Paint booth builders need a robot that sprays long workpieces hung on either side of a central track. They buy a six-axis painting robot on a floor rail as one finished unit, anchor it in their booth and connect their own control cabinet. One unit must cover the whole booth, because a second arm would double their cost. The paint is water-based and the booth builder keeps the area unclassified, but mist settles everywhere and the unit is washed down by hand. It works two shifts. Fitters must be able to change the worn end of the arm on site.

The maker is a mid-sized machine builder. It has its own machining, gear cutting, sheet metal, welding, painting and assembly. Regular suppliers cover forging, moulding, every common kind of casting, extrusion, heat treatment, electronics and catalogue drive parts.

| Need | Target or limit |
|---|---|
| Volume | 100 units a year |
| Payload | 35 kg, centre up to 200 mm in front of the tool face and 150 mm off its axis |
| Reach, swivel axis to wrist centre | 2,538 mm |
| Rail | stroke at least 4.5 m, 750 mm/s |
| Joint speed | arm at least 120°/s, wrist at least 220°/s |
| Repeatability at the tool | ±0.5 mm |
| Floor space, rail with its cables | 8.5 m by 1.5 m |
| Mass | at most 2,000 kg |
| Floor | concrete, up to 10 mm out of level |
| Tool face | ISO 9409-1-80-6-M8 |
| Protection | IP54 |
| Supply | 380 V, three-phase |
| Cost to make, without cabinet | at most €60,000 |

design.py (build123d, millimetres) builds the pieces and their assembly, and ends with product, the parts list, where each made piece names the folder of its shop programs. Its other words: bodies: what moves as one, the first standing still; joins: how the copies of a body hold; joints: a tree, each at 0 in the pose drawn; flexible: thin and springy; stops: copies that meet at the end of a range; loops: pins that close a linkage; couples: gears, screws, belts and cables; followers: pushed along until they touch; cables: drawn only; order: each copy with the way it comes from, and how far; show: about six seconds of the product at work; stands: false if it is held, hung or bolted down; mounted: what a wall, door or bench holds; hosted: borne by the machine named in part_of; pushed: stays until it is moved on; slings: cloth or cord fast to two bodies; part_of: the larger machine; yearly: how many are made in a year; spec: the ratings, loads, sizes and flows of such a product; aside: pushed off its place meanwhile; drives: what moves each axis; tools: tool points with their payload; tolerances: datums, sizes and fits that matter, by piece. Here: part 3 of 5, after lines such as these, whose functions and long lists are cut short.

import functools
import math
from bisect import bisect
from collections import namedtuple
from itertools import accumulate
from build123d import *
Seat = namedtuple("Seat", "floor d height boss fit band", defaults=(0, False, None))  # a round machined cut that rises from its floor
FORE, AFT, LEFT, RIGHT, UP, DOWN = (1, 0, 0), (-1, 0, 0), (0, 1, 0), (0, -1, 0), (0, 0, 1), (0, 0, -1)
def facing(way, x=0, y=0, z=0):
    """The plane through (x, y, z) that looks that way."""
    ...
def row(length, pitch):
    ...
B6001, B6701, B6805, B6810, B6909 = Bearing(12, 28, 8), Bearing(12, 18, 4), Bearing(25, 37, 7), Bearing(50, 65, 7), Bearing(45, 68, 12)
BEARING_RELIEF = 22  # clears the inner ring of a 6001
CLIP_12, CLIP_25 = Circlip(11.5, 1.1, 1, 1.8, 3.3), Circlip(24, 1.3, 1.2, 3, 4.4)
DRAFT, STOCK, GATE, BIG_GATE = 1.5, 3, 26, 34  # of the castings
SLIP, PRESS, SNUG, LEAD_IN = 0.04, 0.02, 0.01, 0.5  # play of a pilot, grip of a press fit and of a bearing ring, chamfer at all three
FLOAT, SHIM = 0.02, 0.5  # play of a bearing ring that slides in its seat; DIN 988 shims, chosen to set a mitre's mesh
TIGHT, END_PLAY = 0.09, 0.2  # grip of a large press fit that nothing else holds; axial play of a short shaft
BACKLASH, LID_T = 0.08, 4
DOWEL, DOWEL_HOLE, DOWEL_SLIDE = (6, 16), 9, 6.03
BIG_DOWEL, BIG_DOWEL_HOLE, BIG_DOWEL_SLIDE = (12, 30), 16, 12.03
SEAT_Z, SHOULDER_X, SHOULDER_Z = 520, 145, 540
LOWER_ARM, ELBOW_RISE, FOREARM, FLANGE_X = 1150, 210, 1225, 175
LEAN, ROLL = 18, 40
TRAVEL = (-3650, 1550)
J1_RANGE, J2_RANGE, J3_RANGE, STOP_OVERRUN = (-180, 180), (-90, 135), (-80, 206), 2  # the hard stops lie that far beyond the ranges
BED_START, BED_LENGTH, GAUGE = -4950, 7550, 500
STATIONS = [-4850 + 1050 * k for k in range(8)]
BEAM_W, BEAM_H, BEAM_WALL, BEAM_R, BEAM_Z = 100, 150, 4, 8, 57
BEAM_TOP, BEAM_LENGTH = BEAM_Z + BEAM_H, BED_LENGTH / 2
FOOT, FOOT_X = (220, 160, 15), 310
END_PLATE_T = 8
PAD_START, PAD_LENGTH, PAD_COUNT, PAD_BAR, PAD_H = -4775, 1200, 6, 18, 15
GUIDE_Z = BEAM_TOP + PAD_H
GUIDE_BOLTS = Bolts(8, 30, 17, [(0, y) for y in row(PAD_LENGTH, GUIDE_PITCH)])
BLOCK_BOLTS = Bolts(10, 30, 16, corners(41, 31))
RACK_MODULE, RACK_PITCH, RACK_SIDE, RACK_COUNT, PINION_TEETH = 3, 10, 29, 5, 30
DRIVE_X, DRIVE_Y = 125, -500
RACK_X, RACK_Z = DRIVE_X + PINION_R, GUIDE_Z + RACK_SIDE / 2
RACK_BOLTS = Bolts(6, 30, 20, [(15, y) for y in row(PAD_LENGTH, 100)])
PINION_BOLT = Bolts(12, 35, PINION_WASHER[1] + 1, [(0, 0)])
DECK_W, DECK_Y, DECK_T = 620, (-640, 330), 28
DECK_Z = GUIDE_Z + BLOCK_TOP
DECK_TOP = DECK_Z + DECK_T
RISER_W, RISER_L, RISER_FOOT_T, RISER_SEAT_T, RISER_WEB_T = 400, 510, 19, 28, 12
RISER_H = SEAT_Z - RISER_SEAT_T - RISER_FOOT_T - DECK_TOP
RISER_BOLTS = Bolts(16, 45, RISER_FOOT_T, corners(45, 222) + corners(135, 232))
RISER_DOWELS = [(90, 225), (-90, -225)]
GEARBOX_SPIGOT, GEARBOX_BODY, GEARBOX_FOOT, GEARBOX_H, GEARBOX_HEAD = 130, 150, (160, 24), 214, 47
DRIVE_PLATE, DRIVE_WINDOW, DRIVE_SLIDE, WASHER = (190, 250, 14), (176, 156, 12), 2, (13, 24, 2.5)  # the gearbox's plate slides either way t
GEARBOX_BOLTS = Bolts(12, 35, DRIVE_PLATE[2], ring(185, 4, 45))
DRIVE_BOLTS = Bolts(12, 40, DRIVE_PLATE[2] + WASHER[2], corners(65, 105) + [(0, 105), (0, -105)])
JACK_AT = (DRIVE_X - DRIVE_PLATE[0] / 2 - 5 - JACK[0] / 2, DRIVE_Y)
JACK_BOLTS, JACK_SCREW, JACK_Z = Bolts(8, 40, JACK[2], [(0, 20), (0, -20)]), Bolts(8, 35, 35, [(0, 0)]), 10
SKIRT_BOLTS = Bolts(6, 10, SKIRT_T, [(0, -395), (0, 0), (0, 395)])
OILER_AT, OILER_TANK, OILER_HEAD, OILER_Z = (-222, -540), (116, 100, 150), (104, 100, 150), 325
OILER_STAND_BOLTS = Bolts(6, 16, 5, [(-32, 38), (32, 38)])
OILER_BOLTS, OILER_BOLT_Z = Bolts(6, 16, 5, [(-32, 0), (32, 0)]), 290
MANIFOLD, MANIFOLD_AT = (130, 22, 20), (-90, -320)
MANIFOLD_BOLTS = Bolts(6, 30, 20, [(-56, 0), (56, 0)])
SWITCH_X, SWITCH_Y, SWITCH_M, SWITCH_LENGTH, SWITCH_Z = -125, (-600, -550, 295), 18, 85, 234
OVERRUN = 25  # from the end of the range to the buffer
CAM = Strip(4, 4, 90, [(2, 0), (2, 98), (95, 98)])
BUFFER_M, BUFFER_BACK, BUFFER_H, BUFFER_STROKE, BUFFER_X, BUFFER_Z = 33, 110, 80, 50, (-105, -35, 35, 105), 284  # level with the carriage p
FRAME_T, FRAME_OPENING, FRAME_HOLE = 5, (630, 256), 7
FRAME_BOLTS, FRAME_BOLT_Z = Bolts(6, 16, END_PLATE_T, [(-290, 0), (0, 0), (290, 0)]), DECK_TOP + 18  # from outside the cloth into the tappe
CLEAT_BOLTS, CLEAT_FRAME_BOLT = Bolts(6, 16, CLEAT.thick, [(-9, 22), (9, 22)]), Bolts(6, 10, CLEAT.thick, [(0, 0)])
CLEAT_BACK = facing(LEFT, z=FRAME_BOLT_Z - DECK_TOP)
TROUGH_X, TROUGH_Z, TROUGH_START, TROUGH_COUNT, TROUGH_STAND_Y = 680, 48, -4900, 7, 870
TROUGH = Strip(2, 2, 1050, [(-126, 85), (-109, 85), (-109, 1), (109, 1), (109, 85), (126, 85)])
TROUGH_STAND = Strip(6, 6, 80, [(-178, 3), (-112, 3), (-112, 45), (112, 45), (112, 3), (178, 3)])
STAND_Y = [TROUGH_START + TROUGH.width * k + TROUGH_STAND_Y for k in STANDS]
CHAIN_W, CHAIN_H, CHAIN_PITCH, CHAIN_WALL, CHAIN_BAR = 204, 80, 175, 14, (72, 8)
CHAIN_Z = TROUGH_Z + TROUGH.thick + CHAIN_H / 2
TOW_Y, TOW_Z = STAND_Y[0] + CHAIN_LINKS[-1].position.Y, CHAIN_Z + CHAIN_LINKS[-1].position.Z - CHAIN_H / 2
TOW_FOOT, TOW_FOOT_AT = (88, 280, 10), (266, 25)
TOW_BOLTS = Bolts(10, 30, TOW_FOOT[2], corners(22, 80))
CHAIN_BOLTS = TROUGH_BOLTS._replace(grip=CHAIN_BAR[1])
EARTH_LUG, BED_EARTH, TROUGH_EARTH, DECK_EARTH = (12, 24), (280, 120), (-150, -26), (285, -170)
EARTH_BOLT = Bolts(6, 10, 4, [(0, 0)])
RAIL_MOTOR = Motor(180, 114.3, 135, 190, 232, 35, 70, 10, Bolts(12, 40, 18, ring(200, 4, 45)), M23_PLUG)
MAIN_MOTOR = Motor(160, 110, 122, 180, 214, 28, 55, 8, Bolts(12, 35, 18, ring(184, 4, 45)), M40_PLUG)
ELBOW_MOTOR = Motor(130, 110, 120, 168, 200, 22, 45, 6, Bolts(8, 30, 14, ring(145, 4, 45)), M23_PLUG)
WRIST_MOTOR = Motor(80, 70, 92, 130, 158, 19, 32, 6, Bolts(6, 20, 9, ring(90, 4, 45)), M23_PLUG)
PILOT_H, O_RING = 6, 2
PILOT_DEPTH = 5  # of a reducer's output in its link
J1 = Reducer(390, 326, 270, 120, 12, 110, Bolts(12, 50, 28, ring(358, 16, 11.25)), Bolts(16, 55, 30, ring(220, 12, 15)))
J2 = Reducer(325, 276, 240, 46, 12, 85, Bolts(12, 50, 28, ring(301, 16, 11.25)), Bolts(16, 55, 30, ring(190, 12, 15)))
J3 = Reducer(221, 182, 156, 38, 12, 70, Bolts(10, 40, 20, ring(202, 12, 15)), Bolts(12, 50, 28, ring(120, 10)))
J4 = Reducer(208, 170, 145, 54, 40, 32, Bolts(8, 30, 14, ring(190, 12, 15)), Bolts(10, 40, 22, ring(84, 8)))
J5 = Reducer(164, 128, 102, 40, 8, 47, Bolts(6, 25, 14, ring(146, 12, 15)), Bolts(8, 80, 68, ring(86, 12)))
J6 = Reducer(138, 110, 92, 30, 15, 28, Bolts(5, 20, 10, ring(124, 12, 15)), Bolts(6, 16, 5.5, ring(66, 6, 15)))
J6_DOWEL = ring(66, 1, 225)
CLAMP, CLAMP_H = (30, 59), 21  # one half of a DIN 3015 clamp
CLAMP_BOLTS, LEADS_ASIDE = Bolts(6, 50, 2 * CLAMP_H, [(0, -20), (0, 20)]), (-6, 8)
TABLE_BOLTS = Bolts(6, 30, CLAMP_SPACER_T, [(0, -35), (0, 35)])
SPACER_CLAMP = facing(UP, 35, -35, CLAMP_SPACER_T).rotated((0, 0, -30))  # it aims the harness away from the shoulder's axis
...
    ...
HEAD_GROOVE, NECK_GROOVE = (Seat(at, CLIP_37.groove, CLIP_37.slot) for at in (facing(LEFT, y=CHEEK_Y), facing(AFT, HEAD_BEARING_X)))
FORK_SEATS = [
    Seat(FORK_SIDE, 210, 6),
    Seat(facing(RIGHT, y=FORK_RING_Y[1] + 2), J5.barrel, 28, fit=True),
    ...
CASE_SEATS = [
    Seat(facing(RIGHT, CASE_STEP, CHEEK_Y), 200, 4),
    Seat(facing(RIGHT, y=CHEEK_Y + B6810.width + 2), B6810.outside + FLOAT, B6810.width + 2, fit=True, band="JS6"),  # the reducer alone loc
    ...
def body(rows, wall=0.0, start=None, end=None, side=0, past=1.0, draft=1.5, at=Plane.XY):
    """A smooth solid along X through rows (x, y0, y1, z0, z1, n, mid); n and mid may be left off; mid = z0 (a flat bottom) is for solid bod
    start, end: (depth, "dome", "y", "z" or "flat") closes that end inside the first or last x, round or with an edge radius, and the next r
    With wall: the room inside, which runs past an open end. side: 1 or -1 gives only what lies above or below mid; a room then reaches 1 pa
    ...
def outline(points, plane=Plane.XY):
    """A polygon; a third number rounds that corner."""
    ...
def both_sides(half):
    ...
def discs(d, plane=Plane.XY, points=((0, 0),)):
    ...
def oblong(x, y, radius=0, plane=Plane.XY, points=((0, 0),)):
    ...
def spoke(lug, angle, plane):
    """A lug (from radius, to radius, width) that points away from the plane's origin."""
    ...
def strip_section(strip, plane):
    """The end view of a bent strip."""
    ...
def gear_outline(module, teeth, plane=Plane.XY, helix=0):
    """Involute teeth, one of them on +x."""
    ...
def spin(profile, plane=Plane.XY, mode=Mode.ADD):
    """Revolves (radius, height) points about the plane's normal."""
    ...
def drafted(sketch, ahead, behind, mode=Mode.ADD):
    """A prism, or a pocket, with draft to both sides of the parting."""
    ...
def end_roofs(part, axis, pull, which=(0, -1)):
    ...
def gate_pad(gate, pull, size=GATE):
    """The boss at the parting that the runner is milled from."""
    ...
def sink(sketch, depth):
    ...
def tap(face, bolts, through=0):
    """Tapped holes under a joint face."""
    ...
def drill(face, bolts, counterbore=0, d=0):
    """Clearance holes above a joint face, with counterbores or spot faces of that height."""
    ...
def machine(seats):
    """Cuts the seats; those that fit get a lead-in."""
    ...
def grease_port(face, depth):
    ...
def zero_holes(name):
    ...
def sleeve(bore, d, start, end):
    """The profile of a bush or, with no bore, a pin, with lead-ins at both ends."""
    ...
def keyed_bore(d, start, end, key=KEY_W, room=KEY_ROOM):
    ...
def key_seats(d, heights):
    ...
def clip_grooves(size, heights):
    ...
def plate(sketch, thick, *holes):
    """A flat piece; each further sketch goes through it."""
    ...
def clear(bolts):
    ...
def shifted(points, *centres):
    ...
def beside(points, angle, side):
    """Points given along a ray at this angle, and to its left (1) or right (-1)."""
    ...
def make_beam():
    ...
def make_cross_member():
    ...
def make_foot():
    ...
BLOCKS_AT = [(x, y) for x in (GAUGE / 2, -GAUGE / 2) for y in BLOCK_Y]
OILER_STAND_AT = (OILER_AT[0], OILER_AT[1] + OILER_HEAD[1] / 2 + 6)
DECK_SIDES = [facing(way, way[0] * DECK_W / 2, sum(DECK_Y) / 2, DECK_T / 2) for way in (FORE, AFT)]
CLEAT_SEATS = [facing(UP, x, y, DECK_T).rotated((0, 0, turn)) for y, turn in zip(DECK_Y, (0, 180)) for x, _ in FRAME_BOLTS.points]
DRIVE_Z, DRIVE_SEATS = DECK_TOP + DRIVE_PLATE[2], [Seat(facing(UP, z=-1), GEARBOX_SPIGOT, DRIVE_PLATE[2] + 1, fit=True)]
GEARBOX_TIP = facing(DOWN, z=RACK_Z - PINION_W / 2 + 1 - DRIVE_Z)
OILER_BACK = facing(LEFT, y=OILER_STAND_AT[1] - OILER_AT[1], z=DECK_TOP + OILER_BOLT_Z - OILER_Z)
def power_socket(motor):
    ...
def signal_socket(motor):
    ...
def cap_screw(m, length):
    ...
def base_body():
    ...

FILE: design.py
def base_core():
    """The room under the deck, the tunnel and the connector box"""
    with BuildPart() as core:
        way = CABLE_TUBE[1] / 2 + 1
        spin([(0, -40), (BASE_ROOM_R - 2, -40), (BASE_ROOM_R, BASE_FOOT[2]), (BASE_ROOM_R - 3, BASE_ROOM_H, 12), (way, BASE_ROOM_H), (way - 2, 200), (0, 200)])
        extrude(oblong(*BOX_MOUTH, BOX_FACE.offset(14)), BOX_X[0] - BOX_X[1] + BOX_WALL - 14)
        extrude(oblong(*BOX_TUNNEL, Plane.YZ.offset(-120), [(0, TUNNEL_Z)]), -120)
    return core.part


def make_base():
    with BuildPart() as base:
        add(base_body())
        add(base_core(), mode=Mode.SUBTRACT)
        split(bisect_by=Plane.XY, keep=Keep.TOP)
        split(bisect_by=BOX_FACE, keep=Keep.BOTTOM)
        machine(BASE_SEATS)
        drill(Plane.XY, BASE_BOLTS, 4)
        drill(BASE_DECK, J1.out, 6)
        tap(BOX_FACE, PANEL_BOLTS)
        extrude(discs(BIG_DOWEL_SLIDE, points=BASE_DOWELS), BASE_FOOT[2], mode=Mode.SUBTRACT)
        tap(LEVER_SEAT, LEVER_PIN_BOLT, BOX_WALL + 5)
        for face in LEVER_FACES:
            extrude(oblong(LEVER_LUG[0] + 2, LEVER[2], 0, face), STOCK + 1, mode=Mode.SUBTRACT)
        sink(discs(DRAIN_M, DRAIN), 17)  # M20 x 1.5
        way, depth = (DRAIN_M - 1.5) / 2, DRAIN_R - DRAIN.origin.X
        spin([(0, 0), (way, 0), (way, depth), (0, depth - 0.6 * way)], DRAIN, Mode.SUBTRACT)
        extrude(discs(DRAIN_D, facing(UP, DRAIN_R + 2, z=DRAIN.origin.Z)), J1.out.grip, mode=Mode.SUBTRACT)
        zero_holes("Base")
    return base.part


def make_stop_lever():
    with BuildSketch() as edge:
        with Locations((LEVER[0] / 2, 0)):
            SlotCenterToCenter(*LEVER[:2])
    return plate(edge.sketch, LEVER[2], discs(LEVER_HOLE))


def make_lever_pad():
    return plate(oblong(*LEVER_PAD[:2], 2), LEVER_PAD[2])


def make_panel_gasket():
    return plate(oblong(*PANEL[:2], 6), GASKET_T, oblong(*BOX_MOUTH), clear(PANEL_BOLTS))


def make_connector_plate():
    threads = [discs(PLUG_BOLTS.m, points=shifted(PLUG_BOLTS.points, *PANEL_PLUGS)), discs(USER_SOCKET_M, points=[USER_SOCKET_AT]), discs(AIR_PORT_M, points=[AIR_PORT_AT]),
               discs(BOARD_BOLTS.m, points=shifted(BOARD_BOLTS.points, BOARD_AT) + shifted(BATTERY_BOLTS.points, BATTERY_AT))]
    return plate(oblong(*PANEL[:2], 6), PANEL[2], clear(PANEL_BOLTS), oblong(*PLUG_CUTOUT, 3, points=PANEL_PLUGS), *threads)


def make_backup_board():
    """The bare board; its diodes and plugs stand in its layout only"""
    return plate(oblong(*BOARD[:2]), BOARD[2], discs(BOARD_HOLE, points=BOARD_BOLTS.points))


def make_cable_tube():
    with BuildPart() as tube:
        spin(sleeve(CABLE_TUBE[1], CABLE_TUBE[0] + TIGHT, *CABLE_TUBE_Z))
    return tube.part


# ---- Turret
J2_LUGS = [beside(STOP_LUG, 90 - end + side * STOP_OVERRUN, side) for end, side in zip(J2_RANGE, (1, -1))]


def turret_body():
    shoulder, near, fall = facing(RIGHT, SHOULDER_X, 0, SHOULDER_Z), DRUM_Y[1], (TURRET_R + 1) * math.tan(math.radians(DRAFT))
    floor, seat, low = -J2_MOTOR.origin.Y - STOCK, -J2_SEAT.origin.Y, TURRET_Z - STOCK
    with BuildPart() as table:
        extrude(discs(2 * TURRET_R, Plane.XY.offset(low)), 90)
        extrude(outline(both_sides([(TURRET_R + 1, low), (TURRET_R + 1, TURRET_TOP - fall), (0, TURRET_TOP)]), Plane.YZ), TURRET_R + 1, both=True, mode=Mode.INTERSECT)
    with BuildSketch(Plane.XZ) as side_view:
        with Locations((SHOULDER_X, SHOULDER_Z)):
            Circle(DRUM_R)
        Polygon(*TURRET_LEG, align=None)
        fillet(side_view.vertices().filter_by_position(Axis.Y, 0, SHOULDER_Z - 20), 18)
    with BuildPart() as turret:
        drafted(side_view.sketch, -DRUM_Y[0], near)
        fillet(turret.edges().group_by(Axis.Y)[0] + turret.edges().group_by(Axis.Y)[-1], 9)
        spin([(0, 0), (J2.flange / 2 + 5, 0), (J2.flange / 2 + 2, seat + STOCK), (0, seat + STOCK)], shoulder)
        spin([(0, floor), (DISH_R[1], floor, 6), (DISH_R[0], -near), (0, -near)], shoulder, Mode.SUBTRACT)
        bore, step = J2.barrel / 2 - STOCK, seat - J2.spigot + 2
        spin([(0, floor - 1), (46, floor - 1), (47, 61), (bore - 22, 61, 6), (bore - 20, 72), (bore - 4, 76), (bore - 3, step), (bore - 1, step), (bore, seat + STOCK), (0, seat + STOCK)], shoulder, Mode.SUBTRACT)
        add(table.part)
        for lug in J2_LUGS:
            drafted(outline([(*at, 8) for at in lug], shoulder), -STOP_LUG_Y, 8)
        extrude(outline([(x, -z, *r) for x, z, *r in TURRET_POCKET], facing(LEFT, y=near)), -70, taper=2, mode=Mode.SUBTRACT)
        drafted(oblong(56, 58, 8, facing(LEFT, PEG_R - 4, 0, PEG_SEAT.origin.Z + 29 - STOCK)), near, near)
        for angle in DRUM_LUGS:
            drafted(spoke(DRUM_LUG, angle, shoulder), 40, near - 4)
        for face in SLING_FACES:
            extrude(oblong(*SLING_BOSS[:2], 8, face.offset(-100)), 100 + STOCK, taper=DRAFT)
        extrude(discs(TOWER_D, J1_MOTOR), TURRET_TOP - 10 - J1_MOTOR.origin.Z)
        extrude(oblong(MAIN_MOTOR.frame + 4, MAIN_MOTOR.frame + 4, 16, J1_MOTOR.offset(STOCK)), -TOWER_PAD_T - STOCK)
        extrude(oblong(56, 90, 10, TURRET_PAD.offset(STOCK)), -20)
        extrude(discs(26, TURRET_PLUGS[0].offset(STOCK)), -14, taper=-DRAFT)
        for at in TURRET_PLUGS[1:3]:
            extrude(discs(24, at.offset(STOCK)), -18, taper=-DRAFT)
    return turret.part


def turret_core():
    """The swivel's gear room and the tower's bore"""
    bore, room, way = J1.barrel / 2 - STOCK, GEAR_ROOM_D / 2 - STOCK, CABLE_TUBE[0] / 2 + 4
    step, top = TURRET_Z + J1.spigot - 2, GEAR_ROOM_Z - STOCK
    with BuildPart() as core:
        spin([(0, TURRET_Z - 50), (TURRET_R + 8, TURRET_Z - 40), (TURRET_R + 8, TURRET_Z - STOCK - 3), (TURRET_R + 1, TURRET_Z - STOCK), (bore, TURRET_Z - STOCK), (bore, step),
              (room, step), (room, top), (way, top), (way, TURRET_TOP + 1), (0, TURRET_TOP + 1)])
        neck, mouth = B6909.outside / 2 - STOCK, J1_MOTOR.origin.Z + STOCK + 1
        spin([(0, TURRET_Z), (neck, TURRET_Z), (neck, GEAR_ROOM_Z + 14), (TOWER_BORE / 2, GEAR_ROOM_Z + 26), (TOWER_BORE / 2, mouth), (0, mouth)], facing(UP, *TOWER_AT))
    return core.part


def make_turret():
    with BuildPart() as turret:
        add(turret_body())
        add(turret_core(), mode=Mode.SUBTRACT)
        extrude(oblong(MAIN_MOTOR.frame + 6, MAIN_MOTOR.frame + 6, 0, J1_MOTOR), STOCK + 1, mode=Mode.SUBTRACT)
        machine([*TURRET_SEATS, TOWER_SEAT])
        tap(J1_SEAT, J1.case)
        tap(J2_SEAT, J2.case)
        tap(J1_MOTOR, MAIN_MOTOR.bolts)
        tap(J2_MOTOR, MAIN_MOTOR.bolts)
        tap(TURRET_PAD, HARNESS_STAND_BOLTS)
        extrude(oblong(*TABLE_FLAT, 0, TABLE_CLAMP), STOCK + 1, mode=Mode.SUBTRACT)
        tap(TABLE_CLAMP, TABLE_BOLTS)
        tap(PEG_SEAT, PEG_BOLT)
        for face in SLING_FACES:
            tap(face, SLING_BOLT)
        zero_holes("Turret")
        tap(facing(LEFT, y=DRUM_Y[1]), TURRET_LID_BOLTS)
        for at, depth in zip(TURRET_PLUGS, TURRET_PORTS):
            grease_port(at, depth)
    return turret.part


def make_turret_lid():
    return plate(outline([(x, -z, *r) for x, z, *r in TURRET_LID]), LID_T, clear(TURRET_LID_BOLTS))


HARNESS_STAND_CLAMP = Plane((-12, HARNESS_STAND.path[1][0] - HARNESS_STAND.thick / 2, 150), x_dir=UP, z_dir=RIGHT)


def make_harness_stand():
    with BuildPart() as stand:
        extrude(strip_section(HARNESS_STAND, Plane.YZ), HARNESS_STAND.width, both=True)
        extrude(outline(HARNESS_STAND_EDGE, Plane.XZ), 50, both=True, mode=Mode.INTERSECT)
        drill(Plane.XY, HARNESS_STAND_BOLTS)
        tap(HARNESS_STAND_CLAMP, CLAMP_BOLTS, HARNESS_STAND.thick)
    return stand.part


def motor_pinion(motor, module, teeth, wide, reach, hub, bolt):
    """A long pinion, keyed to the motor's shaft and drawn against its end; it lies as on the motor."""
    mouth = -PILOT_H - 2
    with BuildPart() as pinion:
        extrude(gear_outline(module, teeth, Plane.XY.offset(-reach)), wide)
        spin(sleeve(0, hub, wide - reach - 1, mouth))
        machine([Seat(facing(UP, z=-motor.reach), motor.shaft, motor.reach + mouth, fit=True)])
        with BuildSketch(facing(FORE, z=mouth)):
            SlotOverall(2 * (motor.reach + mouth - 1), motor.key)
        extrude(amount=hub, mode=Mode.SUBTRACT)
        drill(facing(DOWN, z=-motor.reach), bolt, reach)
    return pinion.part


def j1_journal(stock=0):
    r, top = (B6909.bore + SNUG) / 2 + stock, J1_JOURNAL + B6909.width
    return [(J1_PINION_HUB / 2, top + 1), (r, top), (r, J1_JOURNAL), (J1_COLLAR / 2, J1_JOURNAL), (J1_COLLAR / 2, J1_GEAR_W + 2 - J1_PINION_REACH)]


def make_j1_pinion():
    with BuildPart() as pinion:
        add(motor_pinion(MAIN_MOTOR, J1_MODULE, J1_TEETH[0], J1_GEAR_W + 2, J1_PINION_REACH, J1_PINION_HUB, J1_PINION_BOLT))
        steps, inside = j1_journal(), J1_PINION_HUB / 2 - 1
        spin([(inside, steps[0][1]), *steps, (inside, steps[-1][1])])
    return pinion.part


# ---- Lower arm
@functools.cache
def lower_arm_body():
    with BuildPart() as arm:
        add(body(ARM_ROWS, start=(ARM_ROWS[0][2], "z"), end=(ARM_ROWS[-1][2], "z")))
        for hub in (J2_HUB, J3_HUB):
            inner, r = hub.face - PILOT_DEPTH - STOCK, hub.reducer.carrier / 2 + 20
            spin([(0, inner), (r, inner), (r + 1, inner + 32), (0, inner + 32)], facing(UP, hub.x))
            spin([(0, ARM_PARTING + 8), (hub.lid / 2 + 2, ARM_PARTING + 8), (hub.lid / 2, hub.rim + STOCK), (0, hub.rim + STOCK)], facing(UP, hub.x))
        for d, seats in ((PORT_D + 20, PORTS), (72, ARM_CLAMPS)):
            for at in seats:
                spin([(0, -10), (d / 2 + 1, -10), (d / 2, STOCK), (0, STOCK)], at)
        for root in DOG_ROOTS:
            extrude(oblong(DOG[0] + 2, DOG[1] + 2 * STOCK + 2, 4, root.offset(-10)), DOG[2] + 10, taper=DRAFT)
        for x, y in ARM_LUGS:
            drafted(oblong(*ARM_LUG[:2], 8, facing(UP, x, y - math.copysign(ARM_LUG[1] / 2, y), ARM_PARTING + 0.5)), ARM_LUG[2] / 2, ARM_LUG[2] / 2)
        gate_pad(ARM_GATE, UP, BIG_GATE)
    return arm.part


def hub_cores():
    with BuildPart() as cores:
        for hub in (J2_HUB, J3_HUB):
            floor = hub.face + hub.reducer.out.grip + 2
            spin([(0, floor), (hub.room / 2 - 3, floor, 10), (hub.room / 2, hub.rim + STOCK - 1), (hub.room / 2 - 2, hub.rim + 30), (0, hub.rim + 30)], facing(UP, hub.x))
    return cores.solids()

@functools.cache
def lower_arm_core():
    """The hollow, with prints through the four ports, whose rims are bevelled inside to freeze with the wall; the wall is thicker under the dogs and the clamps."""
    with BuildPart() as core:
        add(body(ARM_ROOM_ROWS, ARM_WALL, start=(25, "flat"), end=(25, "flat")))
        for at in PORTS:
            spin([(0, -25), (PORT_D / 2 + 17, -25), (PORT_D / 2 - 3, -5), (PORT_D / 2 - 5, 35), (0, 35)], at)
        for root in DOG_ROOTS:
            sink(oblong(DOG[0] + 50, 300, 0, root), 26)
        for at in ARM_CLAMPS:
            spin([(0, -18), (30, -18, 3), (34, 0), (0, 0)], at, Mode.SUBTRACT)
    return core.part


def make_lower_arm():
    with BuildPart() as arm:
        add(lower_arm_body())
        add([lower_arm_core(), *hub_cores()], mode=Mode.SUBTRACT)
        split(bisect_by=ARM_GATE, keep=Keep.BOTTOM)
        machine(ARM_SEATS)
        for hub in (J2_HUB, J3_HUB):
            drill(facing(UP, hub.x, 0, hub.face), hub.reducer.out, 4)
            tap(facing(UP, hub.x, 0, hub.rim), hub.lid_bolts)
        for face in DOG_FACES:
            extrude(oblong(DOG[0] + 4, DOG[2], 0, face), 2 * STOCK, mode=Mode.SUBTRACT)
        for at in ARM_CLAMPS:
            tap(at, CLAMP_BOLTS)
        zero_holes("Lower arm")
    return arm.part


def make_shoulder_lid():
    return plate(discs(J2_HUB.lid), LID_T, clear(J2_HUB.lid_bolts), discs(CLAMP_BOLTS.m, points=shifted(CLAMP_BOLTS.points, (LID_CLAMP_X[0], 0))))


def make_elbow_lid():
    return plate(discs(J3_HUB.lid), LID_T, clear(J3_HUB.lid_bolts), discs(CLAMP_BOLTS.m, points=shifted(CLAMP_BOLTS.points, (LID_CLAMP_X[1], 0))))


def make_stop_pad():
    return plate(oblong(DOG[0] - 4, DOG[2] - 4, 2), STOP_PAD_T)


# ---- Elbow
J3_LUG = [at for end, side in zip(J3_RANGE, (1, -1)) for at in beside([(r, STOP_GAP) for r in J3_LUG_R[::side]], side * STOP_OVERRUN - 90 - end, side)]


def elbow_housing_body():
    near, floor, seat, bore = ELBOW_Y[1], -J3_MOTOR.origin.Y - STOCK, -J3_SEAT.origin.Y + STOCK, J3.barrel / 2 - STOCK
    back, front = HOUSING_X[0] - STOCK, HOUSING_X[1] + STOCK
    with BuildPart() as drum:
        spin([(0, back), (HOUSING_R, back), (HOUSING_R, front - 14, 8), (J4.flange / 2 + 8, front), (0, front)], facing(FORE, z=ELBOW_RISE))
    with BuildPart() as housing:
        spin([(0, -near), (ELBOW_R - 0.3, -near, 7), (ELBOW_R, 0), (ELBOW_R - 2, -ELBOW_Y[0], 3), (J3.flange / 2 + 3, -ELBOW_Y[0]), (J3.flange / 2 + 2.5, seat), (0, seat)], Plane.XZ)
        add([drum.part, *end_roofs(drum.part, Axis.X, LEFT)])
        drafted(outline(ELBOW_WEB, Plane.XZ), 30, near - 2)
        drafted(outline(ELBOW_EAR, Plane.XZ), 45, 45)
        drafted(outline([(*at, 8) for at in J3_LUG], Plane.XZ), -J3_LUG_Y, 6)
        drafted(spoke(J3_LUG_WEB, 90 - sum(J3_RANGE) / 2, Plane.XZ), -ELBOW_Y[0], 6)
        drafted(oblong(SIDE_PAD[0] + 7, SIDE_PAD[1] + 7, 14, facing(RIGHT, SIDE_PAD_X, 0, ELBOW_RISE)), SIDE_PAD_Y + STOCK, SIDE_PAD_Y + STOCK)
        step = seat - J3.spigot - 1
        spin([(0, floor - 1), (46, floor - 1), (47, 57), (bore - 5, 57, 5), (bore - 4, step), (bore - 0.5, step), (bore, seat + 1), (0, seat + 1)], Plane.XZ, Mode.SUBTRACT)
    return housing.part


def elbow_dish_core():
    near, floor = ELBOW_Y[1], -J3_MOTOR.origin.Y - STOCK
    with BuildPart() as core:
        spin([(0, -near - 25), (ELBOW_DISH_R[0] - 2, -near - 25), (ELBOW_DISH_R[0], 1 - near), (ELBOW_DISH_R[1], floor, 3), (0, floor)], Plane.XZ)
    return core.part


def elbow_housing_core():
    """The room of the wrist's three spur pairs and the roll reducer"""
    with BuildPart() as core:
        with BuildSketch(HOUSING_BACK.offset(35)):
            Circle(GEAR_ROOM_R)
            with Locations((GEAR_ROOM_FLOOR - GEAR_ROOM_R, 0)):
                Rectangle(2 * GEAR_ROOM_R, 2 * GEAR_ROOM_R, mode=Mode.SUBTRACT)
            with Locations(*WRIST_MOTOR_AT):
                Circle(GEAR_ROOM_R - WRIST_CENTRES - 1)
        extrude(amount=HOUSING_X[0] - 35 - GEAR_ROOM_X)
        extrude(discs(2 * GEAR_ROOM_R, HOUSING_BACK.offset(-GEAR_ROOM_SILL)), HOUSING_X[0] + GEAR_ROOM_SILL - GEAR_ROOM_X)
        extrude(discs(J4.barrel - 2 * STOCK, J4_SEAT.offset(35)), -35 - J4.spigot + 2)
    return core.part


def make_elbow_housing():
    with BuildPart() as housing:
        add(elbow_housing_body())
        add([elbow_housing_core(), elbow_dish_core()], mode=Mode.SUBTRACT)
        extrude(oblong(2 * HOUSING_R, 2 * HOUSING_R + 10, 0, HOUSING_BACK, [(HOUSING_R + MOTOR_PLATE_EDGE - 2, 0)]), 8, mode=Mode.SUBTRACT)
        machine(ELBOW_SEATS)
        tap(J3_SEAT, J3.case)
        tap(J3_MOTOR, ELBOW_MOTOR.bolts)
        tap(J4_SEAT, J4.case)
        tap(HOUSING_BACK, MOTOR_PLATE_BOLTS)
        sink(discs(DOWEL[0], HOUSING_BACK, MOTOR_PLATE_DOWELS), DOWEL_HOLE)
        zero_holes("Elbow housing")
        for pad in ELBOW_SEATS[-2:]:
            tap(pad.floor, SIDE_BOLTS)
        for at, depth in zip(ELBOW_PLUGS, ELBOW_PORTS):
            grease_port(at, depth)
    return housing.part


def motor_plate_body():
    with BuildSketch() as edge:
        Circle(HOUSING_R)
        split(bisect_by=Plane.YZ.offset(MOTOR_PLATE_EDGE))
    with BuildPart() as cover:
        drafted(edge.sketch, MOTOR_PLATE_T, STOCK)
        for at, high in zip(WRIST_MOTOR_AT, MOTOR_PADS):
            extrude(oblong(MOTOR_PAD, MOTOR_PAD, 14, points=[at]), high + STOCK, taper=DRAFT)
            spin([(0, -STOCK), (30, -STOCK), (30 + high / 30, high + STOCK), (0, high + STOCK)], facing(UP, *at), Mode.SUBTRACT)
    return cover.part


def make_motor_plate():
    """Closes the gear room; its pads step back so that one pinion serves all three planes."""
    with BuildPart() as cover:
        add(motor_plate_body())
        machine(MOTOR_PLATE_SEATS)
        for at, high in zip(WRIST_MOTOR_AT, MOTOR_PADS):
            tap(facing(UP, *at, high), WRIST_MOTOR.bolts)
        drill(Plane.XY, MOTOR_PLATE_BOLTS, 4)
        grease_port(MOTOR_PLATE_PLUG, MOTOR_PLATE_T)
        sink(discs(DOWEL_SLIDE, Plane.XY.offset(MOTOR_PLATE_T), MOTOR_PLATE_DOWELS), MOTOR_PLATE_T)
    return cover.part


def side_bracket(edge, bolts, fitting, *holes):
    return plate(outline(edge), SIDE_BOLTS.grip, clear(SIDE_BOLTS), discs(bolts.m, points=shifted(bolts.points, fitting)), *holes)


def make_motor_guard():
    return side_bracket(SIDE_SHEET, CLAMP_BOLTS, SIDE_CLAMP)


def make_harness_bracket():
    return side_bracket(FRONT_SHEET, JUNCTION_BOLTS, JUNCTION_AT, discs(JUNCTION_D + 1, points=[JUNCTION_AT]), discs(USER_SOCKET_M, points=OUTLETS_AT[:1]), discs(AIR_PORT_M, points=OUTLETS_AT[1:]))


def make_wrist_pinion():
    return motor_pinion(WRIST_MOTOR, WRIST_MODULE, WRIST_TEETH[0], WRIST_GEAR_W, WRIST_PINION_REACH, WRIST_PINION_HUB, WRIST_PINION_BOLT)


def spur_gear(module, teeth, wide, bore):
    with BuildPart() as gear:
        extrude(gear_outline(module, teeth), wide)
        keyed_bore(bore, 0, wide)
    return gear.part


def make_roll_gear():
    return spur_gear(WRIST_MODULE, WRIST_TEETH[1], WRIST_GEAR_W, ROLL_GEAR_BORE)


def make_bend_gear():
    return spur_gear(WRIST_MODULE, WRIST_TEETH[1], WRIST_GEAR_W, BEND_GEAR_BORE)


def make_twist_gear():
    return spur_gear(WRIST_MODULE, WRIST_TEETH[1], WRIST_GEAR_W, TWIST_GEAR_BORE)


# ---- Forearm
def arm_tube_body():
    back, front = TUBE_X[0] - PILOT_DEPTH - STOCK, TUBE_X[1] + STOCK
    with BuildPart() as tube:
        extrude(discs(TUBE_D, facing(FORE, back)), front - back)
        add(end_roofs(tube.part, Axis.X, UP))
    return tube.part


def arm_tube_core():
    floor, r, mouth = TUBE_X[0] + J4.out.grip + 2, TUBE_D / 2 - TUBE_WALL, TUBE_MOUTH / 2
    with BuildPart() as core:
        spin([(0, TUBE_X[0] - 45), (14, TUBE_X[0] - 44), (14, floor - 8), (22, floor), (r, floor, 8), (r, TUBE_X[1] - 50), (mouth, TUBE_X[1] - 28), (mouth, TUBE_X[1] + 50), (0, TUBE_X[1] + 52)], facing(FORE))
    return core.part


def make_arm_tube():
    with BuildPart() as tube:
        add(arm_tube_body())
        add(arm_tube_core(), mode=Mode.SUBTRACT)
        machine(TUBE_SEATS)
        drill(facing(FORE, TUBE_X[0]), J4.out, 4, TUBE_SPOT_FACE)
        tap(facing(FORE, TUBE_X[1]), FOREARM_BOLTS)
        zero_holes("Arm tube")
    return tube.part


@functools.cache
def forearm_body():
    back, front = FOREARM_X[0] - STOCK, FOREARM_X[0] + FOREARM_BOLTS.grip
    with BuildPart() as arm:
        add(body(FOREARM_ROWS))
        for turn in (90, 270):
            revolve(outline([(x, r, *edge) for r, x, *edge in FOREARM_NOTCH], Plane.XY.rotated((turn, 0, 0))), Axis.X, 90, mode=Mode.SUBTRACT)
        for side in (1, -1):
            drafted(outline([(x, side * y, *edge) for x, y, *edge in NECK_FLAT]), 55, 55, Mode.SUBTRACT)
        spin([(0, back - 5), (62, back - 5), (TUBE_D / 2, back), (TUBE_D / 2, front + 2), (54, front + 9), (0, front + 9)], facing(FORE))
        add(end_roofs(arm.part, Axis.X, UP))
    return arm.part


def forearm_core():
    with BuildPart() as core:
        spin([(0, FOREARM_ROOM[0][1] - 2), *FOREARM_ROOM, (0, FOREARM_ROOM[-1][1] + 1)], facing(FORE))
    return core.part


def make_forearm():
    with BuildPart() as arm:
        add(forearm_body())
        add(forearm_core(), mode=Mode.SUBTRACT)
        machine(FOREARM_SEATS)
        extrude(discs(TUBE_D + 10, FLANGE_BACK) - oblong(FLANGE_NECK, FLANGE_NECK, 0, FLANGE_BACK), 10, mode=Mode.SUBTRACT)
        drill(facing(FORE, FOREARM_X[0]), FOREARM_BOLTS)
        extrude(discs(TUBE_D, NECK_BACK) - oblong(2 * TUBE_D, NECK_WAIST, 0, NECK_BACK), 10, mode=Mode.SUBTRACT)
        drill(facing(AFT, FOREARM_X[1]), NECK_BOLTS)
        sink(discs(DOWEL[0], facing(FORE, FOREARM_X[1]), NECK_DOWELS), DOWEL_HOLE)
        grease_port(FOREARM_PLUG, FOREARM_PORT)
    return arm.part


BEND_KEYS = (GEAR_X[1] + WRIST_GEAR_W / 2, FOREARM - BEND_MITRE.back + 9)
TWIST_KEYS = (GEAR_X[2] + WRIST_GEAR_W / 2, FOREARM + TWIST_MITRE.back - 7)
CROSS_KEYS = (TWIST_MITRE.back - 8, CASE_GEAR_Y + CASE_GEAR_W / 2)
BEND_SPACERS_X = (FOREARM + HEAD_BEARING_X - HEAD_LIP, FOREARM + HEAD_FLOOR - HEAD_LIP)
BEND_CLIPS = (GEAR_X[1] - CLIP_25.slot, GEAR_X[1] + WRIST_GEAR_W, TAIL_X + B6805.width, STEADY_X + B6805.width, BEND_SPACERS_X[0] - CLIP_25.slot)
TWIST_CLIPS = (GEAR_X[2] - CLIP_12.slot, GEAR_X[2] + WRIST_GEAR_W, HOUSING_X[0], FOREARM + TWIST_TOE - CLIP_12.slot)
TUBE_ENDS = [facing(way, z=z) for way, z in zip((DOWN, UP), BEND_TUBE_X)]
CROSS_CLIP, CROSS_ENDS = CASE_GEAR_Y + CASE_GEAR_W, (TWIST_MITRE.back - 14.5, CASE_GEAR_Y + CASE_GEAR_W + 3)


def make_bend_tube():
    with BuildPart() as tube:
        spin(sleeve(0, BEND_TUBE[0] - SLIP, *BEND_TUBE_X))
        sink(discs(BEND_TUBE[0] - 2 * BEND_TUBE[1], Plane.XY.offset(BEND_TUBE_X[1])), BEND_TUBE_X[1])
        for end in TUBE_ENDS:
            machine([Seat(end.offset(-TUBE_SEAT_DEPTH), TUBE_SEAT_D, TUBE_SEAT_DEPTH, fit=True)])
        key_seats(BEND_TUBE[0], BEND_KEYS)
        clip_grooves(CLIP_25, BEND_CLIPS)
    return tube.part


def make_twist_shaft():
    with BuildPart() as shaft:
        spin(sleeve(0, TWIST_SHAFT_D - SLIP, *TWIST_SHAFT_X))
        key_seats(TWIST_SHAFT_D, TWIST_KEYS)
        clip_grooves(CLIP_12, TWIST_CLIPS)
    return shaft.part


def make_bend_spacer():
    """The front one is faced to suit, which sets the mesh."""
    return plate(discs(BEND_SPACER[1]), HEAD_LIP, discs(BEND_SPACER[0]))


# ---- Wrist
@functools.cache
def wrist_head_body():
    end = CHEEK_Y + B6810.width + STOCK
    with BuildPart() as head:
        spin([(0, -HEAD_HALF - STOCK), (HEAD_R, -HEAD_HALF - STOCK), (HEAD_R, HEAD_HALF, 10), (TRUNNION_D / 2, HEAD_HALF + 2, 6), (TRUNNION_D / 2, end), (0, end)], facing(LEFT))
        add(end_roofs(head.part, Axis.Y, UP))
        add([neck := body(NECK_ROWS), end_roofs(neck, Axis.X, UP)[0]])
    return head.part


def wrist_head_core():
    r = HEAD_BORE / 2 - STOCK
    with BuildPart() as core:
        spin([(0, NECK_X - 36), (12, NECK_X - 35), (12, HEAD_FLOOR + STOCK), (r, HEAD_FLOOR + STOCK), (r, HEAD_R + 30), (0, HEAD_R + 31)], facing(FORE))
        spin([(0, 0), (r - 2, 0), (r - 2, HEAD_HALF + 30), (0, HEAD_HALF + 31)], facing(RIGHT))
    return core.part


def make_wrist_head():
    with BuildPart() as head:
        add(wrist_head_body())
        add(wrist_head_core(), mode=Mode.SUBTRACT)
        machine([*HEAD_SEATS, HEAD_GROOVE, NECK_GROOVE])
        tap(facing(AFT, NECK_X), NECK_BOLTS)
        sink(discs(DOWEL_SLIDE, facing(AFT, NECK_X), NECK_DOWELS), DOWEL_HOLE)
        drill(HEAD_FACE, HEAD_BOLTS, HEAD_HALF)
        zero_holes("Wrist head")
    return head.part


def make_nose_plug():
    """Closes the wrist head and carries the twist shaft's front bearing."""
    with BuildPart() as plug:
        spin(sleeve(0, NOSE_D + TIGHT, *NOSE_X))
        machine([Seat(facing(DOWN, z=NOSE_X[0] + B6001.width), B6001.outside - PRESS, B6001.width, fit=True), Seat(facing(DOWN, z=NOSE_X[0] + B6001.width + 1), BEARING_RELIEF, 1)])
        for at in NOSE_PLUGS:
            sink(discs(10, at), NOSE_X[1])  # M10 x 1
    return plug.part


def make_gear_spacer():
    """Takes the twist mitre's thrust to the front bearing; it is faced to suit, which sets the mesh."""
    with BuildPart() as spacer:
        spin(sleeve(*SPACER, TWIST_MITRE.back, NOSE_X[0]))
    return spacer.part


def fork_body():
    outer, inner, front = -FORK_RING_Y[0] + STOCK, -FORK_RING_Y[1], J6_SEAT.origin.X + STOCK
    bridge = [(61.5, 0), *FORK_BRIDGE, *[(x, -z, r) for x, z, r in FORK_BRIDGE[-2::-1]]]
    with BuildPart() as fork:
        spin([(0, inner + 1), (81, inner + 1, 4), (84, inner + 10, 3), (FORK_RING_D / 2, inner + 11, 4), (FORK_RING_D / 2, outer), (0, outer)], facing(RIGHT))
        spin([(0, 64), (16, 64), (FORK_NOSE_R, 114, 10), (FORK_NOSE_R, front), (0, front)], facing(FORE))
        extrude(outline(bridge, facing(RIGHT, y=CHEEK_Y + STOCK)), CHEEK_Y + STOCK + FORK_NOSE_R + 1)
        add(end_roofs(fork.part, Axis.Y, UP, range(4)) + end_roofs(fork.part, Axis.X, UP))
    return fork.part


def fork_cores():
    seat = J6_SEAT.origin.X
    with BuildPart() as cores:
        spin([(0, 76), (17, 76), (17, seat - J6.spigot + 2), (J6.barrel / 2 - STOCK, seat - J6.spigot + 2), (J6.barrel / 2 - STOCK, seat + 50), (0, seat + 52)], facing(FORE))
        spin([(0, 28), (J5.barrel / 2 - 4, 30), (J5.barrel / 2 - 4, 110), (0, 112)], facing(RIGHT))
    return cores.part


def make_fork():
    with BuildPart() as fork:
        add(fork_body())
        add(fork_cores(), mode=Mode.SUBTRACT)
        machine(FORK_SEATS)
        tap(FORK_SIDE, J5.case)
        tap(FORK_SIDE, BEND_COVER_BOLTS)
        tap(J6_SEAT, J6.case)
        tap(facing(LEFT, y=CHEEK_Y), CASE_BOLTS)
        sink(discs(DOWEL[0], facing(LEFT, y=CHEEK_Y), CASE_DOWELS), DOWEL_HOLE)
        for at, depth in zip(FORK_PLUGS, FORK_PORTS):
            grease_port(at, depth)
        zero_holes("Fork")
    return fork.part


def gear_case_body():
    top, parting = facing(RIGHT, CASE_STEP, CASE_TOP + STOCK), facing(LEFT, CASE_STEP, CASE_GATE.origin.Y)
    with BuildPart() as case:
        drafted(oblong(CASE_X[1] - CASE_X[0] + 1, CASE_W + 1, CASE_R, parting), CASE_TOP + STOCK - parting.origin.Y, parting.origin.Y - CHEEK_Y + STOCK)
        with BuildSketch(top):
            SlotCenterToCenter(2 * CASE_STEP, CASE_ROOM + 1)
        extrude(amount=CASE_TOP + STOCK - CASE_FLOOR, taper=2, mode=Mode.SUBTRACT)
        fillet(case.edges().filter_by_position(Axis.Y, CASE_FLOOR - 0.1, CASE_FLOOR + 0.1), 2)
        gate_pad(CASE_GATE, LEFT)
    return case.part


def make_gear_case():
    with BuildPart() as case:
        add(gear_case_body())
        split(bisect_by=CASE_GATE, keep=Keep.BOTTOM)
        machine(CASE_SEATS)
        drill(facing(LEFT, y=CHEEK_Y), CASE_BOLTS, 20)
        tap(facing(LEFT, y=CASE_TOP), CASE_LID_BOLTS)
        sink(discs(DOWEL_SLIDE, facing(RIGHT, y=CHEEK_Y), CASE_DOWELS), DOWEL_HOLE)
        sink(discs(B6001.bore, facing(RIGHT, CASE_STEP, CHEEK_Y)), CASE_FLOOR - CHEEK_Y)
    return case.part


def make_gear_case_lid():
    return plate(oblong(CASE_X[1] - CASE_X[0], CASE_W, CASE_R, points=[(CASE_STEP, 0)]), CASE_LID_T, clear(CASE_LID_BOLTS), discs(10, points=CASE_PLUGS))  # M10 x 1


def cross_shaft_profile():
    tight, end, journal, collar = (TWIST_SHAFT_D + PRESS) / 2, TWIST_SHAFT_D / 2, (B6805.bore + SNUG) / 2, CROSS_COLLAR / 2
    low, high, (first, last) = TWIST_MITRE.back + SHIM, CASE_GEAR_Y, CROSS_ENDS
    return [(tight - LEAD_IN, first), (tight, first + LEAD_IN), (tight, low), (journal - LEAD_IN, low), (journal, low + LEAD_IN), (journal, CROSS_SEAT_Y + B6805.width), (collar, CROSS_SEAT_Y + B6805.width),
            (collar, CROSS_TOP_Y), (journal, CROSS_TOP_Y), (journal, high - LEAD_IN), (journal - LEAD_IN, high), (end, high), (end, last - LEAD_IN), (end - LEAD_IN, last)]


def make_cross_shaft():
    with BuildPart() as shaft:
        spin([(0, CROSS_ENDS[0]), *cross_shaft_profile(), (0, CROSS_ENDS[1])])
        key_seats(TWIST_SHAFT_D, CROSS_KEYS)
        clip_grooves(CLIP_12, [CROSS_CLIP])
    return shaft.part


def make_case_gear():
    return spur_gear(CASE_MODULE, CASE_TEETH, CASE_GEAR_W, CASE_GEAR_BORE)


def make_idler_gear():
    with BuildPart() as gear:
        extrude(gear_outline(CASE_MODULE, CASE_TEETH), IDLER_W)
        machine([Seat(Plane.XY, B6001.outside - PRESS, IDLER_W, fit=True), Seat(facing(DOWN, z=1), B6001.outside - PRESS, 1, fit=True)])
    return gear.part


def make_idler_pin():
    with BuildPart() as pin:
        spin(sleeve(0, B6001.bore + PRESS, CHEEK_Y + 1, CASE_GEAR_Y - 1))
        spin(sleeve(0, B6001.bore + SNUG, CASE_FLOOR, CASE_GEAR_Y + IDLER_W))
        extrude(discs(IDLER_COLLAR, Plane.XY.offset(CASE_FLOOR - 1)), CASE_GEAR_Y - CASE_FLOOR + 1)
    return pin.part


def make_bend_cover():
    with BuildPart() as cover:
        spin([(0, BEND_COVER[0][1]), *BEND_COVER, *BEND_COVER_ROOM, (0, BEND_COVER_ROOM[-1][1])])
        drill(Plane.XY, BEND_COVER_BOLTS)
    return cover.part


def make_tool_flange():
    """Its recess lies on the reducer's output at z = 0."""
    face = facing(UP, z=TOOL_FACE)
    with BuildPart() as flange:
        spin(sleeve(0, TOOL_D, TOOL_FACE - TOOL_T, TOOL_FACE))
        machine([Seat(facing(DOWN), J6.carrier, TOOL_T - TOOL_FACE, fit=True), Seat(face.offset(-TOOL_PILOT[1]), *TOOL_PILOT, fit=True)])
        drill(Plane.XY, J6.out, TOOL_T)
        tap(face, TOOL_BOLTS, TOOL_T)
        sink(discs(TOOL_PIN, face, TOOL_PIN_AT), TOOL_T)
        sink(discs(DOWEL_SLIDE, face, J6_DOWEL), TOOL_T)
        zero_holes("Tool flange")
    return flange.part


# ---- Where things stand
def on(frame, plane):
    return frame * plane.location


def upright(y):
    """For plates across the bed; their thickness runs toward -y."""
    return Plane.XZ.offset(-y).location


def both_hands(frame):
    """At each station, on both sides of the bed."""
    return [Pos(0, y) * Rot(0, 0, turn) * frame for y in STATIONS for turn in (0, 180)]


PADS_Y = [PAD_START + PAD_LENGTH * k for k in range(PAD_COUNT)]
STOP_Y = (DECK_Y[0] - FRAME_T + TRAVEL[0] - OVERRUN - BUFFER_H, DECK_Y[1] + FRAME_T + TRAVEL[1] + OVERRUN + BUFFER_H)
CAM_Y = (SWITCH_Y[1] + TRAVEL[0] - 10 - CAM.width / 2, SWITCH_Y[2] + TRAVEL[1] + 10 + CAM.width / 2)
DRIVE, DRIVE_SLIDE_AT, JACK_ON = Pos(DRIVE_X, DRIVE_Y, DRIVE_Z), Pos(DRIVE_X, DRIVE_Y, DECK_TOP), Pos(*JACK_AT, DECK_TOP)
SKIRTS, CLEATS = ([on(Pos(0, 0, DECK_Z), face) for face in faces] for faces in (DECK_SIDES, CLEAT_SEATS))
RISER = Pos(0, 0, DECK_TOP + RISER_FOOT_T + RISER_H / 2)
OILER = Pos(*OILER_AT, OILER_Z)
CHAIN = Pos(TROUGH_X, STAND_Y[0], CHAIN_Z)
TROUGHS_AT = [Pos(TROUGH_X, TROUGH_START + k * TROUGH.width, TROUGH_Z) for k in range(TROUGH_COUNT)]
EARTH_LUGS = [upright(BED_START - END_PLATE_T) * Pos(*BED_EARTH), Pos(TROUGH_X, STAND_Y[1], TROUGH_STAND.thick) * Pos(*TROUGH_EARTH) * Rot(0, 0, -90), Pos(*DECK_EARTH, DECK_TOP) * Rot(0, 0, -90)]
ARM = Pos(0, 0, SEAT_Z) * Rot(0, 0, 180)
ARM_WAY = Vector(-math.sin(math.radians(LEAN)), 0, math.cos(math.radians(LEAN)))
LOWER = on(ARM, Plane((SHOULDER_X, 0, SHOULDER_Z), x_dir=ARM_WAY, z_dir=RIGHT))
ELBOW = ARM * Pos(SHOULDER_X, 0, SHOULDER_Z) * Pos(ARM_WAY * LOWER_ARM)
ROLLED = ELBOW * Pos(0, 0, ELBOW_RISE) * Rot(ROLL, 0, 0)
SHAFTS, WRIST = on(ROLLED, facing(FORE)), ROLLED * Pos(FOREARM, 0, 0)
PANEL_OUT = on(ARM, BOX_FACE.offset(GASKET_SET))
PANEL_IN = [PANEL_OUT * Pos(*at) * Rot(180, 0, 0) for at in (BOARD_AT, BATTERY_AT)]
BACK = on(ELBOW, HOUSING_BACK)
REDUCER_AT = {1: on(ARM, J1_SEAT), 2: on(ARM, J2_SEAT), 3: on(ELBOW, J3_SEAT), 4: on(ELBOW, J4_SEAT), 5: on(WRIST, J5_SEAT), 6: on(WRIST, J6_SEAT)}
TOOL = REDUCER_AT[6] * Pos(0, 0, J6.length)
RAIL_MOTOR_AT, ELBOW_MOTOR_AT = DRIVE * Pos(0, 0, GEARBOX_H), on(ELBOW, J3_MOTOR)
MAIN_MOTORS = [on(ARM, J1_MOTOR), on(ARM, J2_MOTOR)]

MAIN_ROTORS = [MAIN_MOTORS[0] * Rot(0, 0, 180), MAIN_MOTORS[1] * Rot(0, 0, -J2_MOTOR_TURN)]
WRIST_PADS = [BACK * Pos(*at, high) for at, high in zip(WRIST_MOTOR_AT, MOTOR_PADS)]
WRIST_MOTORS = [pad * Rot(0, 0, turn) for pad, turn in zip(WRIST_PADS, (0, 90, 0))]
WRIST_ROTORS = [pad * Rot(0, 0, 180 / WRIST_TEETH[0]) for pad in WRIST_PADS]
MOTORS = [(RAIL_MOTOR_AT, RAIL_MOTOR), *[(at, MAIN_MOTOR) for at in MAIN_MOTORS], (ELBOW_MOTOR_AT, ELBOW_MOTOR), *[(at, WRIST_MOTOR) for at in WRIST_MOTORS]]
POWER_PLUGS, SIGNAL_PLUGS = ([on(at, socket(motor)) for at, motor in MOTORS] for socket in (power_socket, signal_socket))
BEND_TURN, CROSS_TURN = 180 / BEND_MITRE.teeth, 180 / TWIST_MITRE.teeth
CROSS = [on(WRIST, facing(LEFT, x)) * Rot(0, 0, CROSS_TURN) for x in (0, 2 * CASE_STEP)]
IDLER = on(WRIST, facing(LEFT, CASE_STEP)) * Rot(0, 0, 180 / CASE_TEETH - CROSS_TURN)
AT_6701 = [SHAFTS * Pos(0, 0, x) for x in (BEND_TUBE_X[0] + TUBE_SEAT_DEPTH - B6701.width, BEND_TUBE_X[1] - TUBE_SEAT_DEPTH)]
AT_6805 = [SHAFTS * Pos(0, 0, TAIL_X), SHAFTS * Pos(0, 0, FOREARM + HEAD_BEARING_X), *[at * Pos(0, 0, y) for at in CROSS for y in (CROSS_SEAT_Y, CROSS_TOP_Y)],
           SHAFTS * Pos(0, 0, STEADY_X)]
AT_6001 = [SHAFTS * Pos(0, 0, TWIST_SHAFT_X[0]), SHAFTS * Pos(0, 0, FOREARM + NOSE_X[0]), *[IDLER * Pos(0, 0, CASE_GEAR_Y + k * B6001.width) for k in (0, 1)]]
KEYS_AT = [*[SHAFTS * Pos(BEND_TUBE[0] / 2, 0, x) for x in BEND_KEYS], *[SHAFTS * Pos(TWIST_SHAFT_D / 2, 0, x) for x in TWIST_KEYS],
           *[at * Pos(TWIST_SHAFT_D / 2, 0, y) for at in CROSS for y in CROSS_KEYS],
           REDUCER_AT[5] * Rot(0, 0, BEND_TURN) * Pos(BEND_TUBE[0] / 2, 0, J5_KEY), REDUCER_AT[6] * Pos(TWIST_SHAFT_D / 2, 0, J6_KEY)]
DOWELLED = [(BACK, MOTOR_PLATE_DOWELS), (on(WRIST, facing(LEFT, y=CHEEK_Y)), CASE_DOWELS), (SHAFTS * Pos(0, 0, FOREARM_X[1]), NECK_DOWELS), (TOOL, J6_DOWEL)]
BIG_DOWELLED = [(Pos(0, 0, DECK_TOP), RISER_DOWELS), (ARM, BASE_DOWELS)]
BEND_MITRES = [on(WRIST, facing(AFT)), on(WRIST, facing(RIGHT)) * Rot(0, 0, -BEND_TURN)]
TWIST_MITRES = [on(WRIST, facing(FORE)), *CROSS, on(WRIST, facing(FORE, 2 * CASE_STEP))]
GUARD = on(ELBOW, facing(RIGHT, SIDE_PAD_X, SIDE_PAD_Y + SIDE_BOLTS.grip, ELBOW_RISE))
BRACKET = on(ELBOW, ELBOW_SEATS[-1].floor)
JUNCTION_ON, *OUTLETS = [BRACKET * Pos(*at) * Rot(180, 0, 0) for at in (JUNCTION_AT, *OUTLETS_AT)]
JUNCTION_MOUTH = on(JUNCTION_ON, facing(DOWN, z=-JUNCTION_GLAND))
LIDS = [LOWER * Pos(hub.x, 0, hub.rim) for hub in (J2_HUB, J3_HUB)]
LEAD_CLAMP = on(on(ARM, TURRET_PAD), HARNESS_STAND_CLAMP)
CLAMPS = [on(on(ARM, TABLE_CLAMP), SPACER_CLAMP), LIDS[0] * Pos(LID_CLAMP_X[0], 0, LID_T), *[on(LOWER, at) for at in ARM_CLAMPS], LIDS[1] * Pos(LID_CLAMP_X[1], 0, LID_T),
          GUARD * Pos(*SIDE_CLAMP, SIDE_BOLTS.grip)]
CLAMP_HALVES = [Location(), Pos(0, 0, 2 * CLAMP_H) * Rot(0, 180, 0)]
GREASE_PLUGS = [*[on(ARM, at) for at in TURRET_PLUGS], *[on(ELBOW, at) for at in ELBOW_PLUGS], on(BACK, MOTOR_PLATE_PLUG), on(ROLLED, FOREARM_PLUG),
                *[on(on(WRIST, facing(FORE)), at) for at in NOSE_PLUGS], *[on(WRIST, at) for at in FORK_PLUGS], *[on(WRIST, facing(LEFT, y=CASE_TOP)) * Pos(*at, CASE_LID_T) for at in CASE_PLUGS]]
STOP_PADS, LEVER_PADS = [on(LOWER, face) for face in DOG_FACES], [on(ARM, face) for face in LEVER_FACES]

# Each screwed joint: its body, its screws and its joint faces
SCREWED = {
    "guides": ("bed", GUIDE_BOLTS, [Pos(x, y, GUIDE_Z) for x in (GAUGE / 2, -GAUGE / 2) for y in PADS_Y]),
    "racks": ("bed", RACK_BOLTS, [Pos(RACK_X, y, GUIDE_Z) for y in PADS_Y[:RACK_COUNT]]),
    "chain foot": ("bed", CHAIN_BOLTS, [CHAIN * Pos(0, 0, -CHAIN_H / 2)]),
    "near frame": ("bed", FRAME_BOLTS, [facing(RIGHT, 0, BED_START, FRAME_BOLT_Z).location]),
    "far frame": ("bed", FRAME_BOLTS, [facing(LEFT, 0, BED_START + BED_LENGTH, FRAME_BOLT_Z).location]),
    "bed earth": ("bed", EARTH_BOLT, EARTH_LUGS[:1]),
    "trough earth": ("bed", EARTH_BOLT, EARTH_LUGS[1:2]),
    "carriage earth": ("carriage", EARTH_BOLT, EARTH_LUGS[2:]),
    "chain head": ("carriage", CHAIN_BOLTS, [Pos(TROUGH_X, TOW_Y, TOW_Z)]),
    "cleats": ("carriage", CLEAT_BOLTS, CLEATS),
    "front frame": ("carriage", CLEAT_FRAME_BOLT, [on(at, CLEAT_BACK) for at in CLEATS[:3]]),
    "back frame": ("carriage", CLEAT_FRAME_BOLT, [on(at, CLEAT_BACK) for at in CLEATS[3:]]),
    "right skirt": ("carriage", SKIRT_BOLTS, SKIRTS[:1]),
    "left skirt": ("carriage", SKIRT_BOLTS, SKIRTS[1:]),
    "blocks": ("carriage", BLOCK_BOLTS, [Pos(*at, DECK_Z) for at in BLOCKS_AT]),
    "gearbox": ("carriage", GEARBOX_BOLTS, [on(DRIVE, facing(DOWN))]),
    "drive plate": ("carriage", DRIVE_BOLTS, [DRIVE_SLIDE_AT]),
    "jack block": ("carriage", JACK_BOLTS, [JACK_ON]),
    "jack": ("carriage", JACK_SCREW, [on(DRIVE_SLIDE_AT, facing(AFT, -DRIVE_PLATE[0] / 2, z=JACK_Z))]),
    "rail pinion": ("rail pinion", PINION_BOLT, [on(DRIVE, GEARBOX_TIP)]),
    "rail motor": ("carriage", RAIL_MOTOR.bolts, [RAIL_MOTOR_AT]),
    "riser": ("carriage", RISER_BOLTS, [Pos(0, 0, DECK_TOP)]),
    "tow": ("carriage", TOW_BOLTS, [Pos(*TOW_FOOT_AT, DECK_TOP)]),
    "oiler stand": ("carriage", OILER_STAND_BOLTS, [Pos(*OILER_STAND_AT, DECK_TOP)]),
    "oiler": ("carriage", OILER_BOLTS, [on(OILER, OILER_BACK)]),
    "manifold": ("carriage", MANIFOLD_BOLTS, [Pos(*MANIFOLD_AT, DECK_TOP)]),
    "base": ("carriage", BASE_BOLTS, [ARM]),
    "panel": ("carriage", PANEL_BOLTS, [PANEL_OUT]),
    "sockets": ("carriage", PLUG_BOLTS, [PANEL_OUT * Pos(*at, PANEL[2]) for at in PANEL_PLUGS]),
    "board": ("carriage", BOARD_BOLTS, [PANEL_IN[0] * Pos(0, 0, BOARD_STANDOFF)]),
    "battery": ("carriage", BATTERY_BOLTS, [PANEL_IN[1]]),
    "J1 output": ("carriage", J1.out, [on(ARM, BASE_DECK)]),
    "J1 case": ("turret", J1.case, [REDUCER_AT[1]]),
    "peg": ("turret", PEG_BOLT, [on(ARM, PEG_SEAT)]),
    "J1 motor": ("turret", MAIN_MOTOR.bolts, MAIN_MOTORS[:1]),
    "J1 pinion": ("J1 rotor", J1_PINION_BOLT, [on(MAIN_ROTORS[0], facing(DOWN, z=-MAIN_MOTOR.reach))]),
    "J2 case": ("turret", J2.case, [REDUCER_AT[2]]),
    "J2 motor": ("turret", MAIN_MOTOR.bolts, MAIN_MOTORS[1:]),
    "turret lid": ("turret", TURRET_LID_BOLTS, [on(ARM, facing(LEFT, y=DRUM_Y[1]))]),
    "harness stand": ("turret", HARNESS_STAND_BOLTS, [on(ARM, TURRET_PAD)]),
    "turret clamp": ("turret", CLAMP_BOLTS, [LEAD_CLAMP]),
    "clamp spacer": ("turret", TABLE_BOLTS, [on(ARM, TABLE_CLAMP)]),
    "table clamp": ("turret", CLAMP_BOLTS, CLAMPS[:1]),
    "J2 output": ("lower arm", J2.out, [LOWER * Pos(0, 0, J2_HUB.face)]),
    "J3 output": ("lower arm", J3.out, [LOWER * Pos(LOWER_ARM, 0, J3_HUB.face)]),
    "shoulder lid": ("lower arm", J2_HUB.lid_bolts, LIDS[:1]),
    "elbow lid": ("lower arm", J3_HUB.lid_bolts, LIDS[1:]),
    "arm clamps": ("lower arm", CLAMP_BOLTS, CLAMPS[1:5]),
    "J3 case": ("elbow", J3.case, [REDUCER_AT[3]]),
    "J3 motor": ("elbow", ELBOW_MOTOR.bolts, [ELBOW_MOTOR_AT]),
    "J4 case": ("elbow", J4.case, [REDUCER_AT[4]]),
    "motor plate": ("elbow", MOTOR_PLATE_BOLTS, [BACK]),
    "wrist motors": ("elbow", WRIST_MOTOR.bolts, WRIST_MOTORS),
    **{f"J{k + 4} pinion": (f"J{k + 4} rotor", WRIST_PINION_BOLT, [on(at, facing(DOWN, z=-WRIST_MOTOR.reach))]) for k, at in enumerate(WRIST_ROTORS)},
    "guard": ("elbow", SIDE_BOLTS, [on(ELBOW, ELBOW_SEATS[-2].floor)]),
    "guard clamp": ("elbow", CLAMP_BOLTS, CLAMPS[5:]),
    "bracket": ("elbow", SIDE_BOLTS, [BRACKET]),
    "junction": ("elbow", JUNCTION_BOLTS, [JUNCTION_ON]),
    "J4 output": ("forearm", J4.out, [SHAFTS * Pos(0, 0, TUBE_X[0])]),
    "forearm": ("forearm", FOREARM_BOLTS, [SHAFTS * Pos(0, 0, FOREARM_X[0])]),
    "neck": ("forearm", NECK_BOLTS, [on(ROLLED, facing(AFT, FOREARM_X[1]))]),
    "J5 output": ("forearm", HEAD_BOLTS, [on(WRIST, HEAD_FACE)]),
    "J5 case": ("wrist", J5.case, [on(WRIST, FORK_SIDE)]),
    "bend cover": ("wrist", BEND_COVER_BOLTS, [on(WRIST, FORK_SIDE)]),
    "gear case": ("wrist", CASE_BOLTS, [on(WRIST, facing(LEFT, y=CHEEK_Y))]),
    "gear case lid": ("wrist", CASE_LID_BOLTS, [on(WRIST, facing(LEFT, y=CASE_TOP))]),
    "J6 case": ("wrist", J6.case, [REDUCER_AT[6]]),
    "tool flange": ("flange", J6.out, [TOOL]),
}
SCREWS = {}
for joint, (_, bolts, joint_faces) in SCREWED.items():
    SCREWS.setdefault(bolts[:2], []).extend((joint, at * Pos(*point, bolts.grip)) for at in joint_faces for point in bolts.points)


def cap_screws(m, length):
    return [at * cap_screw(m, length) for _, at in SCREWS[m, length]]


def each(places, part):
    return [at * part for at in places]


if __name__ == "__main__":
    assembly = Compound(children=[
        *each([Pos(x, BED_START + y, BEAM_Z + BEAM_H / 2) for y in row(BED_LENGTH, BEAM_LENGTH) for x in (GAUGE / 2, -GAUGE / 2)], make_beam()),  # Beam
        *each([Pos(0, y, BEAM_Z + BEAM_H / 2) for y in STATIONS], make_cross_member()),  # Cross member
        *each(both_hands(Pos(FOOT_X, 0, BEAM_Z - FOOT[2])), make_foot()),  # Foot
